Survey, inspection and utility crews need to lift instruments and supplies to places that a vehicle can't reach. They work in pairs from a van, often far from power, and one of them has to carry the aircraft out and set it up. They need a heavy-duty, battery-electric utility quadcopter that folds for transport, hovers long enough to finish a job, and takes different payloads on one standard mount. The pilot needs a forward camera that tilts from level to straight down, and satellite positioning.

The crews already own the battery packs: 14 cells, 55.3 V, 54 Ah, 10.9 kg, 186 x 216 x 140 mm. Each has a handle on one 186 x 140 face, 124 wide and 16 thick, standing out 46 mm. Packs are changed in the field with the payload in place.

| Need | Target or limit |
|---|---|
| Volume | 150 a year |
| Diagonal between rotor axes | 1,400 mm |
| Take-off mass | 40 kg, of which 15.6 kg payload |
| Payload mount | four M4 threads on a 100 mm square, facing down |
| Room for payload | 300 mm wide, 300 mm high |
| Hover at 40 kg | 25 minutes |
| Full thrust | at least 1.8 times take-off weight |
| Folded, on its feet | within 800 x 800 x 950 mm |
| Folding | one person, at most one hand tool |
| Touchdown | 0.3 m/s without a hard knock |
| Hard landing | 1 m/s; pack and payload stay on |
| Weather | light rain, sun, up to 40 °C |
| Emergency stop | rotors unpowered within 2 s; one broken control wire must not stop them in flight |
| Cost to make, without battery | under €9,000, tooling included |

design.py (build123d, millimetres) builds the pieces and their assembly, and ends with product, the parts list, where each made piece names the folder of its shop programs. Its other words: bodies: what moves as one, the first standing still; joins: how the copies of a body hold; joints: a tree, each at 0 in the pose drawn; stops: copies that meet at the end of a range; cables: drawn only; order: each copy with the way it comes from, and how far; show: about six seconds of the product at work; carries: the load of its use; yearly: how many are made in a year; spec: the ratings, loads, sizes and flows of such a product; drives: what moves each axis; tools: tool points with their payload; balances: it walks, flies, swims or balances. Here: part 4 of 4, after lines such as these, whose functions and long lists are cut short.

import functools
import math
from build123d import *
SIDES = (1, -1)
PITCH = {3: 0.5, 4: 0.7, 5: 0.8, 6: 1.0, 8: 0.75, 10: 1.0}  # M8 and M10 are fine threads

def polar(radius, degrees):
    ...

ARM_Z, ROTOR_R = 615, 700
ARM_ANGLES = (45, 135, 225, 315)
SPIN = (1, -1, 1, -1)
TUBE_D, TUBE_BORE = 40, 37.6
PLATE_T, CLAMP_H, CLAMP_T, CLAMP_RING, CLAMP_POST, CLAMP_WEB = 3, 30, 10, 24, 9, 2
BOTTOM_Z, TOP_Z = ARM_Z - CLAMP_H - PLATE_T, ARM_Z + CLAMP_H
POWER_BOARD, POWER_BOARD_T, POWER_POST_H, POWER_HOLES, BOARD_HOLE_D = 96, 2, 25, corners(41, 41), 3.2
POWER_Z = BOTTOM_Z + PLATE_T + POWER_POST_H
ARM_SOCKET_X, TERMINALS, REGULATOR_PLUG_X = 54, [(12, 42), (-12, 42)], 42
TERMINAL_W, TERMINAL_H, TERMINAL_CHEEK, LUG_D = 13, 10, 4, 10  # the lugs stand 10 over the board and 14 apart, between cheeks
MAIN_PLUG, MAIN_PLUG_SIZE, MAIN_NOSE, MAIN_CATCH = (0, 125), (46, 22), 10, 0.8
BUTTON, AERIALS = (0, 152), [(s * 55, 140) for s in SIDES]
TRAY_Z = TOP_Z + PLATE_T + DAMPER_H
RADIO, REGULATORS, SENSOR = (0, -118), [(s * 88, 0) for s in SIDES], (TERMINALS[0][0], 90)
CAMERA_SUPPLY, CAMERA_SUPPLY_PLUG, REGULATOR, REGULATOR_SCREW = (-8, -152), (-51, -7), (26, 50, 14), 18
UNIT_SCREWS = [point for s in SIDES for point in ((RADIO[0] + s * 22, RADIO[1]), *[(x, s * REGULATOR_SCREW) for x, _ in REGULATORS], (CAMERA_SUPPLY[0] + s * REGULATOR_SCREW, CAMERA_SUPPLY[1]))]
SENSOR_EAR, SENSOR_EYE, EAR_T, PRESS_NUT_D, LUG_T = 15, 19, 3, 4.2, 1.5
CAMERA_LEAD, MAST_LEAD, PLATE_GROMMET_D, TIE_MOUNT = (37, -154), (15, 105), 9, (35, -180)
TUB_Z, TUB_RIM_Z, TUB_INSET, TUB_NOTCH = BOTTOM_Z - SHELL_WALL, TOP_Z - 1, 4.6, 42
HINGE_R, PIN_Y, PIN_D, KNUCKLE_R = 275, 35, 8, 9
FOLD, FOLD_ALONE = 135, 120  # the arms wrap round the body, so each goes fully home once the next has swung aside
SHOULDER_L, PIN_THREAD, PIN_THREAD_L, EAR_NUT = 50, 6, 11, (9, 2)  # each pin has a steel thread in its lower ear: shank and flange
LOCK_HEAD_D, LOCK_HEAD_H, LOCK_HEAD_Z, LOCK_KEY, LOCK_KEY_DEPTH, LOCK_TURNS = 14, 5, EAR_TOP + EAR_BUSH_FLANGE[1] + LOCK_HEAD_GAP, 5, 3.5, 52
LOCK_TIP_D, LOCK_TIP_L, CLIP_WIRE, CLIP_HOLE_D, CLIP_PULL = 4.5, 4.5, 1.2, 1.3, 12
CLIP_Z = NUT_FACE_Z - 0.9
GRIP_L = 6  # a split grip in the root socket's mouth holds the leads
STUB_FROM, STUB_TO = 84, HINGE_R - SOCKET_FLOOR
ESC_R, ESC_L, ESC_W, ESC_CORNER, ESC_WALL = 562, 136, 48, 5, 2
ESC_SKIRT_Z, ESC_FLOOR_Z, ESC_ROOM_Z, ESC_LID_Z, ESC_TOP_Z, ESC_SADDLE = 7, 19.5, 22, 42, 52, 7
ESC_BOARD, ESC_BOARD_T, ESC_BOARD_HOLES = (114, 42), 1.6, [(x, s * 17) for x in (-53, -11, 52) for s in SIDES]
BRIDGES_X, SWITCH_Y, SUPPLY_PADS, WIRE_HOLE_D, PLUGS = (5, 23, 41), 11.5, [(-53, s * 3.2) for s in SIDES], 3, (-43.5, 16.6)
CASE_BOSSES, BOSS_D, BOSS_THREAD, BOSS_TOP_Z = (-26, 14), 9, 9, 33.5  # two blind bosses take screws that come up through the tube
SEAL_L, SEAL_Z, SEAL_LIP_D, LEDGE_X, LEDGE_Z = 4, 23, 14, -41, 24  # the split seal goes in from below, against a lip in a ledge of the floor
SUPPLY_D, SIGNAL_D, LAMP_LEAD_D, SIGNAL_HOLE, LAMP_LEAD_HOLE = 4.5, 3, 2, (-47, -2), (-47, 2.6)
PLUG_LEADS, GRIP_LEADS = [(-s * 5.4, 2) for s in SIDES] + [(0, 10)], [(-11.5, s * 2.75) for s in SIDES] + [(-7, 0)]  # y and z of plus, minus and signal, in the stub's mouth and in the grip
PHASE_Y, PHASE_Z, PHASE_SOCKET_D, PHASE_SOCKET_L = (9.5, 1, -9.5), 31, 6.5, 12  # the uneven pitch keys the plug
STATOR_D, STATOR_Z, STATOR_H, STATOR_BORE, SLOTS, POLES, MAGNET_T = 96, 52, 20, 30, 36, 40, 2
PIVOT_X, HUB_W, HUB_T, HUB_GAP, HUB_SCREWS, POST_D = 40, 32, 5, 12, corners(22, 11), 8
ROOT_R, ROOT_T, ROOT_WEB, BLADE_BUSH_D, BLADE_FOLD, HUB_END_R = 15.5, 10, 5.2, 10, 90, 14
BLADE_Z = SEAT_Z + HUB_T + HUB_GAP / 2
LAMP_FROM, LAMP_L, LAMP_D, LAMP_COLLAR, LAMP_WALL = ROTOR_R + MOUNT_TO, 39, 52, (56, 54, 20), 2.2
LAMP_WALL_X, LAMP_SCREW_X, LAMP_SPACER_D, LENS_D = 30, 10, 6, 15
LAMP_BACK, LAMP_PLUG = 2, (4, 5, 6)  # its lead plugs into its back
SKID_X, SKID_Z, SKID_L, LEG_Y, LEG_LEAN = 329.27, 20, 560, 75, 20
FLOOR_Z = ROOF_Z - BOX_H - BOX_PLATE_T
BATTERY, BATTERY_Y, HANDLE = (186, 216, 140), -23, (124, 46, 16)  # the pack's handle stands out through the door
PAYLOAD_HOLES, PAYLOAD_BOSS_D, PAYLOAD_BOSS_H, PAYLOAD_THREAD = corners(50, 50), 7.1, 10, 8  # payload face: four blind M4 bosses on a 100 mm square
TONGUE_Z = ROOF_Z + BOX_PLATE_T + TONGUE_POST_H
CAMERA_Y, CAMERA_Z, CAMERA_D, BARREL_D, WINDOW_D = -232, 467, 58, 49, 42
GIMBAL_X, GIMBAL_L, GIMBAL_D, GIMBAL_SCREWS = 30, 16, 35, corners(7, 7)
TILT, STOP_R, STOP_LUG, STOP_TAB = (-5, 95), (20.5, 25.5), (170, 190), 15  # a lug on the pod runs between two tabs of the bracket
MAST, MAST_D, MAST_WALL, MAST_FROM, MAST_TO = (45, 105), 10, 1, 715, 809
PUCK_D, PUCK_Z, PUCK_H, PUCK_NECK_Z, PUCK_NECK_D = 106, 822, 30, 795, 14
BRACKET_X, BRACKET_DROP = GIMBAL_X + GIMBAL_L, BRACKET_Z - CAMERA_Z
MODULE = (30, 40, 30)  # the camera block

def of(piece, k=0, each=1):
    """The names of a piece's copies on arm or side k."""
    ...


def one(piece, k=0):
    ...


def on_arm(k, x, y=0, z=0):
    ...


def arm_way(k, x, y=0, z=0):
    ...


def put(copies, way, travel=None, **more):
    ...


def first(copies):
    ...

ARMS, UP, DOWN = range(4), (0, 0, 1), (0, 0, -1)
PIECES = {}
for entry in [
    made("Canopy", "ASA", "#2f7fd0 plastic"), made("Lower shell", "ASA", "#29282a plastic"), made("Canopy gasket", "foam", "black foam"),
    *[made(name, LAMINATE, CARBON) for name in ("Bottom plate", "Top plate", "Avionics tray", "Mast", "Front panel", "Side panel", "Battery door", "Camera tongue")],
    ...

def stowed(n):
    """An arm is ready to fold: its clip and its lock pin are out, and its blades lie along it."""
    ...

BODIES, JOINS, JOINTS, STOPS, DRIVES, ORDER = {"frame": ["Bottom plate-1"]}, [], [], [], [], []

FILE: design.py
for k in ARMS:
    n, blades = k + 1, of("Blade CCW" if SPIN[k] > 0 else "Blade CW", k // 2, 2)
    out, inner, outer, drag_rings = arm_way(k, 1), of("Bearing inner ring", k, 2), of("Bearing outer ring", k, 2), of("Blade O-ring", k, 2)
    mine = lambda **counts: [copy for piece, each in counts.items() for copy in of(piece.replace("_", " "), k, each)]
    BODIES[f"arm {n}"] = [one("Arm socket", k), of("Socket screw", k, 2)[1], *outer, *mine(
        Hinge_bush=2, Hinge_lining=2, Lock_bush=1, Lock_bush_screw=1, Arm_tube=1, Rivet_nut=1, Grommet=1, Phase_socket=1, Phase_plug=1, Controller_case=1, Case_spacer=2, Case_screw=2, Controller_lid=1, Capacitor_cap=1,
        Thermal_pad=2, Controller_board=1, Controller_board_screw=6, Lid_screw=4, Motor_saddle=1, Saddle_dowel=1, Motor_cradle=1, Cradle_screw=4, Motor_screw=4, Motor_base=1,
        Stator_core=1, Stator_winding=1, Lamp_housing=1, Lamp=1, Lamp_plug=1, Lamp_spacer=1, Lamp_screw=1)]
    BODIES[f"lock {n}"], BODIES[f"clip {n}"] = [one("Lock pin", k)], [one("Lock clip", k)]
    BODIES[f"rotor {n}"] = inner + mine(Motor_bell=1, Motor_shaft=1, Wave_spring=1, Shaft_retainer=1, Retainer_screw=1, Flux_ring=1, Magnet_set=1, Hub_plate=2, Hub_post=4, Hub_screw=4,
                                        Blade_bush=2, Blade_washer=4, Blade_bolt=2, Blade_nut=2)
    JOINS += [[one(a, k), one(b, k), kind] for a, b, kind in (
        ("Root stub", "Root socket", "glue"), ("Root stub", "Root clamp", "glue"), ("Root dowel", "Root clamp", "press"), ("Lead grip", "Root socket", "press"), ("Lamp plug", "Lamp", "press"),
        ("Arm tube", "Arm socket", "glue"), ("Grommet", "Controller case", "press"), ("Capacitor cap", "Controller lid", "glue"),
        ("Stator core", "Motor base", "glue"), ("Flux ring", "Motor bell", "glue"), ("Magnet set", "Flux ring", "glue"), ("Motor shaft", "Motor bell", "press"),
        ("Retainer screw", "Motor shaft", "glue"), ("Lamp", "Lamp housing", "glue"), ("Leg", "Leg sleeve", "glue"), ("Arm plug", "Arm outlet", "press"), ("Stub grommet", "Root stub", "press"),
        *[(piece, "Root socket", "press") for piece in ("Hinge nut", "Lock nut", "Ear bush", "Pilot bush")], ("Rivet nut", "Arm tube", "crimp"), ("Saddle dowel", "Motor saddle", "press"),
        ("Controller lid", "Controller case", "glue"), ("Phase socket", "Controller case", "press"), ("Phase plug", "Phase socket", "press"))]
    JOINS += [[copy, one(seat, k), kind] for copies, seat, kind in ((of("Hinge bush", k, 2), "Arm socket", "press"), (mine(Thermal_pad=2), "Controller lid", "glue"),
                                                                    (mine(Hinge_lining=2), "Arm socket", "glue"), (mine(Washer_dowel=2), "Root socket", "press"),
                                                                    (outer, "Motor base", "press"), (inner, "Motor shaft", "press")) for copy in copies]
    JOINS += [*[[copy, of("Hub plate", k, 2)[0], "press"] for copy in mine(Blade_nut=2)],
              [one("Leg sleeve", k), one("Skid", k // 2), "glue"], [one("Skid cap", k), one("Skid", k // 2), "press"], [one("Arm outlet", k), "Power board-1", "solder"],
              *[[*pair, "glue"] for pair in zip(mine(Rung_insert=2), of("Rung", k // 2, 2))], [one("Canopy insert", k), one("Canopy cleat", k % 2), "press"]]
    # The hinge's linings hold 10 N m; a folded arm held sideways asks 8.
    JOINTS += [
        {"name": f"clip {n}", "type": "slide", "on": "frame", "moves": f"clip {n}", "at": on_arm(k, HINGE_R, PIN_Y, CLIP_Z), "axis": arm_way(k, 0, 1), "range": [0, CLIP_PULL], "comes_out": True,
         "holds_by": [one("Lock clip", k), one("Lock pin", k)]},
        {"name": f"lock {n}", "type": "screw", "on": "frame", "moves": f"lock {n}", "at": on_arm(k, HINGE_R, PIN_Y), "axis": UP, "pitch": PITCH[PIN_THREAD], "range": [0, 360 * LOCK_TURNS], "comes_out": True,
         "holds_by": [one("Lock pin", k), one("Lock nut", k)], "after": {f"clip {n}": CLIP_PULL}},
        {"name": f"fold {n}", "type": "hinge", "on": "frame", "moves": f"arm {n}", "at": on_arm(k, HINGE_R, -PIN_Y), "axis": DOWN, "range": [0, FOLD],
         "holds_by": [of("Keyed washer", k, 2)[0], of("Hinge lining", k, 2)[0]],
         "after": stowed(n) | stowed((k - 1) % 4 + 1) | {f"fold {(k - 1) % 4 + 1}": FOLD_ALONE}},
        {"name": f"rotor {n}", "type": "hinge", "on": f"arm {n}", "moves": f"rotor {n}", "at": on_arm(k, ROTOR_R, 0, STATOR_Z), "axis": [0, 0, SPIN[k]]}]
    STOPS += [{"joint": f"fold {n}", "at": end, "between": [one("Arm socket", k), one("Root socket", k)]} for end in (0, FOLD)]
    for i, (letter, s) in enumerate(zip("ab", SIDES)):
        BODIES[f"blade {n}{letter}"] = [blades[i], drag_rings[i]]
        JOINTS.append({"name": f"blade {n}{letter}", "type": "hinge", "on": f"rotor {n}", "moves": f"blade {n}{letter}", "at": on_arm(k, ROTOR_R, s * PIVOT_X, BLADE_Z), "axis": UP,
                       "range": [-BLADE_FOLD, BLADE_FOLD], "holds_by": [drag_rings[i], of("Blade washer", k, 4)[2 * i + 1]]})
    # 0.095 N m an ampere; the controller limits it to 90 A by its shunt, and to 4,100 rpm, which takes 46 V
    DRIVES.append({"joint": f"rotor {n}", "by": [one("Stator core", k), one("Magnet set", k)], "rated": 5, "peak": 8.5, "speed": 24600, "brake": False})
    ORDER += [
        {"group": f"bell {n}", "steps": [first(one("Motor bell", k)), put(one("Motor shaft", k), UP, 80), put(one("Flux ring", k), DOWN, 70), put(one("Magnet set", k), DOWN, 60)]},
        {"group": f"motor {n}", "steps": [
            first(one("Motor base", k)), put([inner[0], outer[0]], DOWN, 20), put([inner[1], outer[1]], UP, 20), put(mine(Stator_core=1, Stator_winding=1), UP), put(one("Wave spring", k), UP, 10),
            put(f"@bell {n}", UP, 70), put(one("Shaft retainer", k), DOWN, 10), put(one("Retainer screw", k), DOWN, 20), put(one("Motor saddle", k), DOWN), put(mine(Motor_screw=4), DOWN),
            put(one("Saddle dowel", k), DOWN)]},
        {"group": f"controller {n}", "steps": [
            first(one("Controller lid", k)), put(mine(Thermal_pad=2), DOWN, 10), put(one("Controller board", k), DOWN), put(mine(Controller_board_screw=6), DOWN, 30),
            put(one("Capacitor cap", k), UP, 30), put(one("Controller case", k), DOWN), put(mine(Lid_screw=4), UP, 30), put(one("Phase socket", k), out, 20), put(one("Grommet", k), DOWN, 25)]},
        {"group": f"lamp {n}", "steps": [first(one("Lamp housing", k)), put(one("Lamp", k), arm_way(k, -1), 50), put(one("Lamp plug", k), arm_way(k, -1))]},
        {"group": f"outer arm {n}", "steps": [
            first(one("Arm socket", k)), *[put(of(piece, k, 2)[i], way) for piece in ("Hinge bush", "Hinge lining") for i, way in enumerate((UP, DOWN))],
            put(one("Lock bush", k), UP), put(one("Lock bush screw", k), out, 20), put(one("Arm tube", k), out, 90),
            put(of("Socket screw", k, 2)[1], DOWN, 15), put(one("Rivet nut", k), DOWN, 20), put(f"@controller {n}", UP), put(mine(Case_spacer=2), DOWN, 50), put(mine(Case_screw=2), DOWN, 60),
            put(f"@motor {n}", UP, 60), put(one("Motor cradle", k), DOWN), put(mine(Cradle_screw=4), DOWN, 50), {"put": [one("Phase plug", k)], "path": [arm_way(k, 8), arm_way(k, 0, 70)]},
            put(f"@lamp {n}", out), put(one("Lamp spacer", k), DOWN, 15), put(one("Lamp screw", k), DOWN, 20)]},
        {"group": f"arm {n}", "steps": [
            first(one("Root socket", k)), put(mine(Hinge_nut=1, Lock_nut=1), DOWN, 15), put(one("Pilot bush", k), UP, 50), put(one("Ear bush", k), UP, 15), put(mine(Washer_dowel=2), UP, 50),
            put(one("Lead grip", k), arm_way(k, -1), 90), put(one("Root stub", k), arm_way(k, -1), 90), put(of("Socket screw", k, 2)[0], DOWN, 15),
            put(one("Root clamp", k), arm_way(k, -1), 90), put(one("Root dowel", k), DOWN, 15), put(one("Stub grommet", k), arm_way(k, -1), 15),
            put(mine(Keyed_washer=2), out, 30), put(f"@outer arm {n}", out, 30), put(one("Hinge sleeve", k), UP, 20), put(one("Hinge spring", k), UP, 20), put(one("Hinge pin", k), UP, 70),
            put(one("Lock pin", k), UP, 70), put(one("Lock clip", k), arm_way(k, 0, 1), 15)]},
        {"group": f"propeller {n}", "steps": [
            first(of("Hub plate", k, 2)[0]), put(mine(Blade_nut=2), DOWN, 10), put(mine(Blade_bush=2), UP), put(of("Blade washer", k, 4)[::2], UP), put(blades, UP), put(drag_rings, UP),
            put(of("Blade washer", k, 4)[1::2], UP), put(mine(Hub_post=4), UP), put(of("Hub plate", k, 2)[1], UP), put(mine(Blade_bolt=2), UP)]}]

LADDERS = []
for side, s in enumerate(SIDES):
    along_leg = [round(v, 6) for v in (-s * math.sin(math.radians(LEG_LEAN)), 0, math.cos(math.radians(LEG_LEAN)))]
    ends = [(2 * side, (0, s, 0), (0, -s, 0)), (2 * side + 1, (0, -s, 0), (0, s, 0))]  # a leg, and the ways from and to its twin
    ORDER += [{"group": copy, "steps": [first(copy), *[put(of("Rung insert", k, 2)[i], away) for k, away, _ in ends]]} for i, copy in enumerate(of("Rung", side, 2))]
    ORDER.append({"group": f"ladder {side + 1}", "steps": [
        first(one("Skid", side)), *[put(one("Leg sleeve", k), away, 240) for k, away, _ in ends], put(of("Leg", side, 2), along_leg, 70), *[put(f"@{copy}", along_leg, 460) for copy in of("Rung", side, 2)],
        *[step for k, away, _ in ends for step in (put(of("Rung spacer", k, 2), away, 30), put(of("Rung screw", k, 2), away), put(one("Skid cap", k), away, 70))]]})
    LADDERS += [put(f"@ladder {side + 1}", [-v for v in along_leg], 60), *[step for k, away, toward in ends for step in (put(one("Leg bolt", k), away), put(one("Leg nut", k), toward, 15))]]

BODIES["camera"] = ["Tilt rotor-1", "Camera shell-1", "Camera cover-1", "Camera module-1", "Camera window-1", *of("Tilt rotor screw", 0, 4), *of("Camera screw", 0, 2)]
JOINTS.append({"name": "camera tilt", "type": "hinge", "on": "frame", "moves": "camera", "at": [GIMBAL_X, CAMERA_Y, CAMERA_Z], "axis": [1, 0, 0], "range": list(TILT)})
STOPS += [{"joint": "camera tilt", "at": end, "between": ["Camera shell-1", "Camera bracket-1"]} for end in TILT]
DRIVES.append({"joint": "camera tilt", "by": ["Tilt stator-1", "Tilt rotor-1"], "rated": 0.08, "peak": 0.15, "speed": 120, "brake": False})
JOINS += [["Canopy cleat-1", "Canopy-1", "glue"], ["Canopy cleat-2", "Canopy-1", "glue"], ["Canopy gasket-1", "Top plate-1", "glue"], ["Flight controller-1", "Avionics tray-1", "glue"],
          *[[copy, "Top plate-1", "press"] for copy in of("Press nut", 0, len(UNIT_SCREWS)) + of("Plate grommet", 0, 2)], ["Plate grommet-3", "Bottom plate-1", "press"], ["Mast grommet-1", "Canopy-1", "press"],
          ["Mast socket-1", "Mast foot-1", "glue"], ["Mast plug-1", "Mast-1", "glue"], ["Mast plug-1", "Mast socket-1", "press"], ["Tie mount-1", "Camera tongue-1", "glue"],
          ["Camera module-1", "Camera shell-1", "glue"], ["Camera window-1", "Camera shell-1", "glue"], ["Main plug-1", "Main socket-1", "snap"], ["Mast-1", "Puck base-1", "glue"], ["Camera grommet-1", "Camera bracket-1", "press"],
          ["Satellite receiver-1", "Puck base-1", "glue"], *[[copy, "Battery door-1", "glue"] for copy in of("Battery pad", 0, 2)], *[[copy, "Battery door-1", "press"] for copy in of("Door ferrule", 0, 4)],
          *[[copy, "Box floor-1", "press"] for copy in of("Payload boss", 0, 4)], *[[copy, "Power board-1", "press"] for copy in of("Lug terminal", 0, 2)]]

ORDER += [
    {"group": "power", "steps": [first("Power board-1"), put(of("Arm outlet", 0, 4), UP, 20), put(of("Lug terminal", 0, 2), UP, 20)]},
    {"group": "deck", "steps": [
        first("Top plate-1"), put(of("Press nut", 0, len(UNIT_SCREWS)), DOWN, 10), put(of("Plate grommet", 0, 2), UP, 10), put("Canopy gasket-1", UP, 10),
        put(of("Tray damper", 0, 4), UP, 20), put(of("Tray screw", 0, 8)[::2], DOWN, 20), put("Avionics tray-1", UP, 20),
        put(of("Tray screw", 0, 8)[1::2], UP, 20), put("Flight controller-1", UP, 20), put(["Radio-1", "Regulator 12 V-1", "Regulator 5 V-1", "Camera supply-1"], UP), put(of("Unit screw", 0, len(UNIT_SCREWS)), UP, 30),
        put("Mast foot-1", UP, 60), put("Mast nut-1", DOWN), put("Mast socket-1", UP, 50)]},
    {"group": "pod", "steps": [
        first("Camera shell-1"), put(["Tilt stator-1", "Tilt rotor-1"], (1, 0, 0), 20), put(of("Tilt rotor screw", 0, 4), (-1, 0, 0)), put("Camera module-1", (-1, 0, 0)), put("Camera window-1", (-1, 0, 0)),
        put("Camera cover-1", (-1, 0, 0)), put(of("Camera screw", 0, 2), (-1, 0, 0))]},
    {"group": "gimbal", "steps": [
        first("Camera bracket-1"), put(of("Camera damper", 0, 4), UP, 20), put(of("Damper screw", 0, 8)[::2], DOWN, 20), put("Camera tongue-1", UP, 20), put(of("Damper screw", 0, 8)[1::2], UP, 20),
        put("@pod", (-1, 0, 0), 100), put(of("Tilt stator screw", 0, 4), (1, 0, 0), 20), put("Camera grommet-1", (1, 0, 0), 10), put("Tie mount-1", UP, 10)]},
    {"group": "box", "steps": [
        first("Box roof-1"), put(of("Battery guide", 0, 2), DOWN, 20), put(of("Rail screw", 1, 4), UP, 20),
        put(of("Front post", 0, 2) + of("Rear post", 0, 2), DOWN, 20), put(of("Post screw", 0, 4), UP, 20), put(of("Panel block", 0, 2), DOWN, 160), put(of("Block screw", 0, 2), UP, 20),
        put(["Front panel-1", *of("Side panel", 0, 2)], DOWN, 160), put(of("Panel screw", 0, 4), (0, -1, 0), 25), put(of("Tongue standoff", 0, 4), UP, 20), put("@gimbal", UP, 130), put(of("Tongue screw", 0, 4), UP, 20)]},
    {"group": "floor", "steps": [first("Box floor-1"), put(of("Payload boss", 0, 4), UP, 20), put(of("Battery rail", 0, 2), UP, 20), put(of("Rail screw", 0, 4), DOWN, 20)]},
    {"group": "door", "steps": [first("Battery door-1"), put(of("Door ferrule", 0, 4), (0, 1, 0), 10), put(of("Battery pad", 0, 2), (0, -1, 0), 10)]},
    {"group": "hood", "steps": [first("Canopy-1"), put(of("Canopy cleat", 0, 2), DOWN, 60), put(of("Canopy insert", 0, 4), DOWN, 15), put("Mast grommet-1", UP, 15)]},
    {"group": "antenna", "steps": [first("Puck base-1"), put("Mast-1", DOWN, 30), put("Mast plug-1", DOWN, 20), put("Satellite receiver-1", UP, 20), put("Puck dome-1", UP, 20), put(of("Puck screw", 0, 3), DOWN, 30)]},
    first("Bottom plate-1"), put("Main socket-1", UP, 20), put(of("Main socket screw", 0, 2), DOWN, 20), put("Safety button-1", DOWN, 30), put("Button nut-1", UP, 20), put("Lower shell-1", DOWN, 80),
    put(of("Frame standoff", 0, 6) + of("Board standoff", 0, 6), UP, 80), put(of("Shell screw", 0, 12), DOWN, 20), put("Plate grommet-3", DOWN, 15),
    put("Current sensor-1", UP, 50), put(of("Sensor screw", 0, 2), UP), put(of("Radio aerial", 0, 2), DOWN, 30), put(of("Aerial nut", 0, 2), UP, 70),
    put("@power", UP, 60), put(of("Power board screw", 0, 4), UP), put(of("Cable lug", 0, 2), UP), put(of("Lug screw", 0, 2), UP),
    put(of("Leg pad", 0, 2) + of("Mirrored leg pad", 0, 2), DOWN), *[put(f"@arm {k + 1}", UP, 160) for k in ARMS],
    *[{"put": [one("Arm plug", k)], "path": [arm_way(k, 12), [0, 0, 50]]} for k in ARMS],
    put("@deck", UP, 120), put(of("Root washer", 0, 16), UP), put(of("Root bolt", 0, 16), UP, 120), put(of("Top plate screw", 0, 6), UP), *LADDERS,
    put(of("Box hanger", 0, 4), DOWN, 60), put("@box", DOWN, 600), put(of("Hanger screw", 0, 4), DOWN, 180), put("@floor", DOWN, 60), put(of("Post screw", 1, 4), DOWN, 30),
    put("@hood", UP, 180), put(of("Canopy screw", 0, 4), DOWN, 20), put("@antenna", UP), put("Mast screw-1", (0, 1, 0), 20),
    *[put(f"@propeller {k + 1}", UP) for k in ARMS], put(of("Hub screw", 0, 16), UP, 50),
    put("Battery-1", (0, 1, 0), 340), put("@door", (0, 1, 0), 60), put(of("Door screw", 0, 4), (0, 1, 0), 20), put("Main plug-1", DOWN, 30)]

# Supply rails, sized for the full payload (43.6 kg at take-off)
#   55.3 V (62.3 V when full, 49 V when spent), 113 to 128 A in hover and 340 A at peak: battery with its 250 A fuse, main plug, current sensor and power board, by two 6 AWG leads with bolted lugs.
#   55.3 V, 28 to 32 A in hover and 85 A at peak to each controller: its own 80 A fuse on the power board, XT90 plug and two 12 AWG silicone leads through the arm.
#   12 V, 5 A from one regulator, for the radio alone. 5 V, 5 A from another: flight controller, receiver, sensor, button. 12 V, 2 A from the camera supply: camera and tilt motor.
#   Each of the three has its own fuse and plug on the power board, so a chafed camera lead takes only the camera down.
#   13.2 V, 1 A on each controller board, always on: the gate drivers through the stop's switch, the processor on a 3.3 V regulator, the lamp on one of 10 V.
# Drives and sensors
#   Each rotor: its controller board, by three 14 AWG phase leads with one keyed plug, 45 A in hover and 90 A at peak; no encoder and no brake. The board has the shunt and the thermistor.
#   Throttle, telemetry and two run lines: the signal cable from the flight controller.
#   Each tip lamp: its own regulator on the controller, which limits a short to 0.7 A. Tilt motor with its encoder: a cable from the camera supply. Camera: a second one, through the hollow shaft. One more takes video and control to the radio.
#   Satellite receiver, current sensor and radio: inputs of the flight controller. The mast's keyed plug faces the compass forward, and parts to free the canopy.
#   Stop: two run lines go from all four controllers to ground, each through its own pole of the stop button and its own contact of the radio, past every processor.
#   Either keeps the gate supply on; it goes off when both have been open for 0.5 to 1.4 s. So a bounce, one broken wire or a dead radio stops nothing, and the processors stay on.
#   They read both lines, report one that is open, and don't arm on it. The main plug cuts everything.
RED, JACKET, EAST, NORTH, SOUTH, WEST = "#b3261e rubber", "black rubber", (1, 0, 0), (0, 1, 0), (0, -1, 0), (-1, 0, 0)
CABLES, DECK = [], TOP_Z + PLATE_T
COIL_R, COIL_PITCH, STUB_COIL, ARM_COIL, LAMP_COIL = 11, 50, 118, 378, 625  # two loose turns give 70 mm of slack
WRAP_D, WRAP_Y, WRAP_FROM, WRAP_TO = 12, -10, STUB_TO + GRIP_L, 355  # a spiral wrap sleeves the three leads across the fold


def cable(d, finish, *points):
    """Each point is a place and a direction on the frame, or a body, a place and a direction."""
    CABLES.append({"d": d, "finish": finish, "through": [[p[0] if len(p) == 3 else "frame", list(p[-2]), list(p[-1])] for p in points]})


for k in ARMS:
    arm, board_z = f"arm {k + 1}", ESC_LID_Z - ESC_BOARD_T
    at = lambda x, y, z, way=EAST: (on_arm(k, x, y, z), arm_way(k, *way))
    sx, sy = (math.copysign(1, v) for v in polar(1, ARM_ANGLES[k]))

    def coil(body, start, phase):
        return [(body, *at(start + COIL_PITCH * i / 4, *polar(COIL_R, a), (COIL_PITCH, *polar(2 * math.pi * COIL_R, a + 90)))) for i in range(9) for a in [180 + phase + 90 * i]]

    def along_arm(lead, in_wrap, phase, hole):
        """From the stub's mouth to the controller's seal. The leads slide in the stub's grommet, and the turns behind it let the plug come out and up through the hatch.
        Beyond the grip they lie on the hinge pin's side; the turns in the outer tube give the 60 mm that the fold draws, or let the controller lift off and open."""
        y, z, (x_out, y_out) = WRAP_Y + in_wrap[0], in_wrap[1], hole
        return [at(STUB_FROM + 6, *PLUG_LEADS[lead]), *coil("frame", STUB_COIL, phase), at(STUB_TO - 4, *GRIP_LEADS[lead]), at(WRAP_FROM, *GRIP_LEADS[lead]),
                (arm, *at(HINGE_R + 25, y, z)), (arm, *at(WRAP_TO, y, z)), *coil(arm, ARM_COIL, phase),
                (arm, *at(ESC_R + x_out - 15, y_out, -4 + phase / 8 * (phase < 0))), (arm, *at(ESC_R + x_out, y_out, TUBE_BORE / 2 - 3, UP)), (arm, *at(ESC_R + x_out, y_out, LEDGE_Z + 1, UP))]

    cable(WRAP_D, JACKET, at(WRAP_FROM, WRAP_Y, 0), (arm, *at(HINGE_R + 25, WRAP_Y, 0)), (arm, *at(WRAP_TO, WRAP_Y, 0)))
    for lead, (s, colour, (x, y)) in enumerate(zip(SIDES, (RED, JACKET), SUPPLY_PADS)):
        cable(SUPPLY_D, colour, at(ARM_SOCKET_X + 10, *PLUG_LEADS[lead]), *along_arm(lead, (-1, s * 2.3), 17 - 17 * s, (x, -y)), (arm, *at(ESC_R + x, -y, board_z, UP)))
    plug_x, plug_z, (lamp_x, lamp_y) = ESC_R + PLUGS[0], board_z - 4, LAMP_LEAD_HOLE
    cable(SIGNAL_D, JACKET, ((sx * 22, sy * 20, TRAY_Z + 10), (sx, 0, 0)), ((sx * 42, sy * 22, DECK + 3), DOWN), at(STUB_FROM - 1, *PLUG_LEADS[2]), *along_arm(2, (2.6, 0), -30, SIGNAL_HOLE),
          (arm, *at(plug_x, -PLUGS[1], plug_z, UP)))
    past_spacers = lambda side: [(arm, *at(ESC_R + x, 8 + side, -2)) for x in (CASE_BOSSES[0] - 6, CASE_BOSSES[1] + 10)]
    cable(LAMP_LEAD_D + 1.5, JACKET, *past_spacers(0))  # a braided sleeve on the lamp's pair
    for s, colour in zip(SIDES, (RED, JACKET)):
        side = s * LAMP_LEAD_D / 4
        cable(LAMP_LEAD_D / 2, colour, (arm, *at(plug_x, PLUGS[1] + side, plug_z, DOWN)), *[(arm, *at(ESC_R + lamp_x, lamp_y + side, z, DOWN)) for z in (LEDGE_Z + 1, 12)],
              *past_spacers(side), *coil(arm, LAMP_COIL, 180 + 5 * s), (arm, *at(LAMP_FROM + LAMP_WALL_X - LAMP_BACK - LAMP_PLUG[2], side, 0)))
    for x, y, z in zip(BRIDGES_X, PHASE_Y, (33, 30, 27)):  # a loop in each phase lead lets the lid lift off with its board
        cable(3.5, JACKET, (arm, *at(ESC_R + x, 0, board_z, DOWN)), (arm, *at(ESC_R + x - 9, 9, 30, WEST)), (arm, *at(ESC_R + x - 19.5, -2, 29, SOUTH)), (arm, *at(ESC_R + x - 9, -13, z)),
              (arm, *at(ESC_R + ESC_L / 2 - PHASE_SOCKET_L, y, PHASE_Z)))
        cable(3.5, JACKET, (arm, *at(ESC_R + ESC_L / 2 + 7, y, PHASE_Z)), (arm, *at(ROTOR_R - 49, y, PHASE_Z - 0.8)), (arm, *at(ROTOR_R - 38, y, 41, UP)), (arm, *at(ROTOR_R - 38, y, STATOR_Z - 4.5, UP)))

for (x, y), colour in zip(TERMINALS, (RED, JACKET)):
    back, plug_y, eye_z = BATTERY_Y + BATTERY[1] / 2, MAIN_PLUG[1], POWER_Z + SENSOR_EYE
    cable(7.5, colour, ((x, back, 502), NORTH), ((x, back + 10, 502), NORTH), ((x, plug_y, 532), UP), ((x, plug_y, BOTTOM_Z - MAIN_NOSE - 30), UP))
    cable(7.5, colour, ((x, plug_y, BOTTOM_Z + 20), UP), ((x, plug_y - 27, eye_z), SOUTH), ((x, SENSOR[1] - 7, eye_z), SOUTH), ((x, y + 20, POWER_Z + POWER_BOARD_T + TERMINAL_H + 4.5), SOUTH))
for s in SIDES:
    cable(3, RED, ((s * REGULATOR_PLUG_X, 0, POWER_Z + POWER_BOARD_T + 7), UP), ((s * 55, 0, TOP_Z - 3), UP), ((s * 67, 0, DECK + 8), (s, 0, 0)), ((s * 75, 0, DECK + 8), (s, 0, 0)))
    cable(2, JACKET, ((s * 31, RADIO[1], DECK + 8), (s, 0, 0)), ((s * 46, -104, DECK + 8), NORTH), ((s * 44, -70, DECK + 12), NORTH), ((s * 54, -14, TOP_Z), DOWN), ((s * 30, 30, TOP_Z - 6), NORTH),
          ((s * 26, 105, TOP_Z - 20), NORTH), ((AERIALS[0][0] * s, AERIALS[0][1], TUB_Z + 24), DOWN), ((AERIALS[0][0] * s, AERIALS[0][1], TUB_Z + 12), DOWN))
cable(3, JACKET, ((-75, 10, DECK + 8), EAST), ((-45, 8, TRAY_Z + 10), EAST), ((-22, 8, TRAY_Z + 10), EAST))
cable(3, JACKET, ((88, -25, DECK + 9), SOUTH), ((62, -62, DECK + 18), (-1, -1, 0)), ((54, -116, DECK + 10), SOUTH), ((41, RADIO[1] - 11, DECK + 9), WEST), ((31, RADIO[1] - 11, DECK + 9), WEST))
cable(3, JACKET, ((0, -47, TRAY_Z + 10), SOUTH), ((0, -96, DECK + 29), SOUTH), ((0, RADIO[1] + 10, DECK + 17), DOWN))
cable(3, JACKET, ((*MAST, PUCK_Z - 8), DOWN), ((*MAST, MAST_FROM + 10), DOWN))
cable(3, JACKET, ((*MAST, MAST_FROM - 14), DOWN), ((*MAST, TOP_Z - 8), DOWN), ((MAST[0] - 12, MAST[1], TOP_Z - 19), WEST), ((*MAST_LEAD, TOP_Z - 4), UP), ((*MAST_LEAD, DECK + 6), UP), ((10, 85, TRAY_Z + 10), SOUTH), ((10, 47, TRAY_Z + 10), SOUTH))
cable(2, JACKET, ((SENSOR[0], SENSOR[1] - 7, TOP_Z - 8), SOUTH), ((30, 40, TOP_Z - 5), SOUTH), ((46, 10, DECK + 4), UP), ((32, 8, TRAY_Z + 10), WEST), ((22, 8, TRAY_Z + 10), WEST))
cable(2, JACKET, ((*BUTTON, BOTTOM_Z + 16), UP), ((-8, 148, DECK + 6), UP), ((-10, 125, TRAY_Z + 10), SOUTH), ((-10, 47, TRAY_Z + 10), SOUTH))
cable(2, JACKET, ((-31, RADIO[1] - 11, DECK + 9), WEST), ((-56, -104, DECK + 9), NORTH), ((-56, 100, DECK + 9), NORTH), ((-24, 146, DECK + 7), (1, 1, 0)), ((-2, BUTTON[1], TOP_Z - 20), DOWN), ((-2, BUTTON[1], BOTTOM_Z + 16), DOWN))
SUPPLY_WEST, SUPPLY_EAST = (CAMERA_SUPPLY[0] + s * REGULATOR[1] / 2 for s in (-1, 1))
cable(3, RED, ((*CAMERA_SUPPLY_PLUG, POWER_Z + POWER_BOARD_T + 7), UP), ((-50, -12, TOP_Z - 6), UP), ((-44, -36, DECK + 6), SOUTH), ((-39, -84, DECK + 3), SOUTH), ((-44, -140, DECK + 4), SOUTH),
      ((SUPPLY_WEST, CAMERA_SUPPLY[1], DECK + 7), EAST))
cable(3, JACKET, ((CAMERA_SUPPLY[0], RADIO[1] - 10, DECK + 17), UP), ((CAMERA_SUPPLY[0], -140, DECK + 28), SOUTH), ((*CAMERA_SUPPLY, DECK + REGULATOR[2]), DOWN))
TO_CAMERA = [((62, CAMERA_Y, 505), DOWN), ((62, CAMERA_Y, CAMERA_Z + 12), DOWN), ((BRACKET_X + 4, CAMERA_Y, CAMERA_Z), WEST), ("camera", (MODULE[0] / 2, CAMERA_Y, CAMERA_Z), WEST)]
TO_TILT = [((56, CAMERA_Y + 28, 515), DOWN), ((BRACKET_X - 4, CAMERA_Y + 30, CAMERA_Z + 12), DOWN), ((BRACKET_X - 4, CAMERA_Y + GIMBAL_D / 2, CAMERA_Z), SOUTH)]
for d, x, end in ((3, 1.6, TO_CAMERA), (2.5, -1.6, TO_TILT)):
    lead = (CAMERA_LEAD[0] + x, CAMERA_LEAD[1])
    cable(d, JACKET, ((SUPPLY_EAST, lead[1] + 2 * x, DECK + 11), EAST), ((*lead, DECK + 1), DOWN), ((*lead, TUB_Z - 2), DOWN),
          *[((TIE_MOUNT[0] + x, TIE_MOUNT[1] + y, TONGUE_Z + PLATE_T + 6), SOUTH) for y in (5, -5)], ((54 + 2 * x, -200, TONGUE_Z + 4), (1, -1, -1)), *end)


def every(joint, value):
    return {joint.format(k + 1): value for k in ARMS}


product = {
    "name": "Heavy utility quadcopter", "yearly": 150, "pieces": PIECES, "bodies": BODIES, "joins": JOINS, "joints": JOINTS, "stops": STOPS, "drives": DRIVES, "cables": CABLES, "order": ORDER,
    "balances": True,
    "tools": [{"on": "Box floor-1", "at": [0, 0, FLOOR_Z - PAYLOAD_BOSS_H], "payload_kg": 15.6}],
    "carries": [{"on": of("Payload boss", 0, 4), "newtons": 153}],
    "show": [{"light": True, "seconds": 0.5}, {"move": every("rotor {}", 1800) | {"camera tilt": 80}, "seconds": 2, "steady": True}, {"move": every("rotor {}", 2880) | {"camera tilt": 0}, "seconds": 1.5, "steady": True},
             {"move": every("blade {}a", BLADE_FOLD) | every("blade {}b", -BLADE_FOLD) | every("clip {}", CLIP_PULL), "seconds": 0.8}, {"move": every("lock {}", 360 * LOCK_TURNS), "seconds": 0.5},
             {"move": every("fold {}", FOLD), "seconds": 1.5}],
    # 24.4 kg is an estimate: the standard take-off mass of 40 kg, less 15.6 kg of payload; watts and hours hold at 40 kg.
    # As drawn it is 28 kg, so the full payload makes 43.6 kg: it then hovers 23 minutes on 6.2 kW, and the rotors lift 1.9 times its weight.
    "spec": {"grams": 24400, "volts": 55.3, "watts": 5500, "run_hours": 0.42,
             "loads": [{"on": "Motor base-1", "newtons": 200, "way": UP}]},  # one rotor's full thrust
}
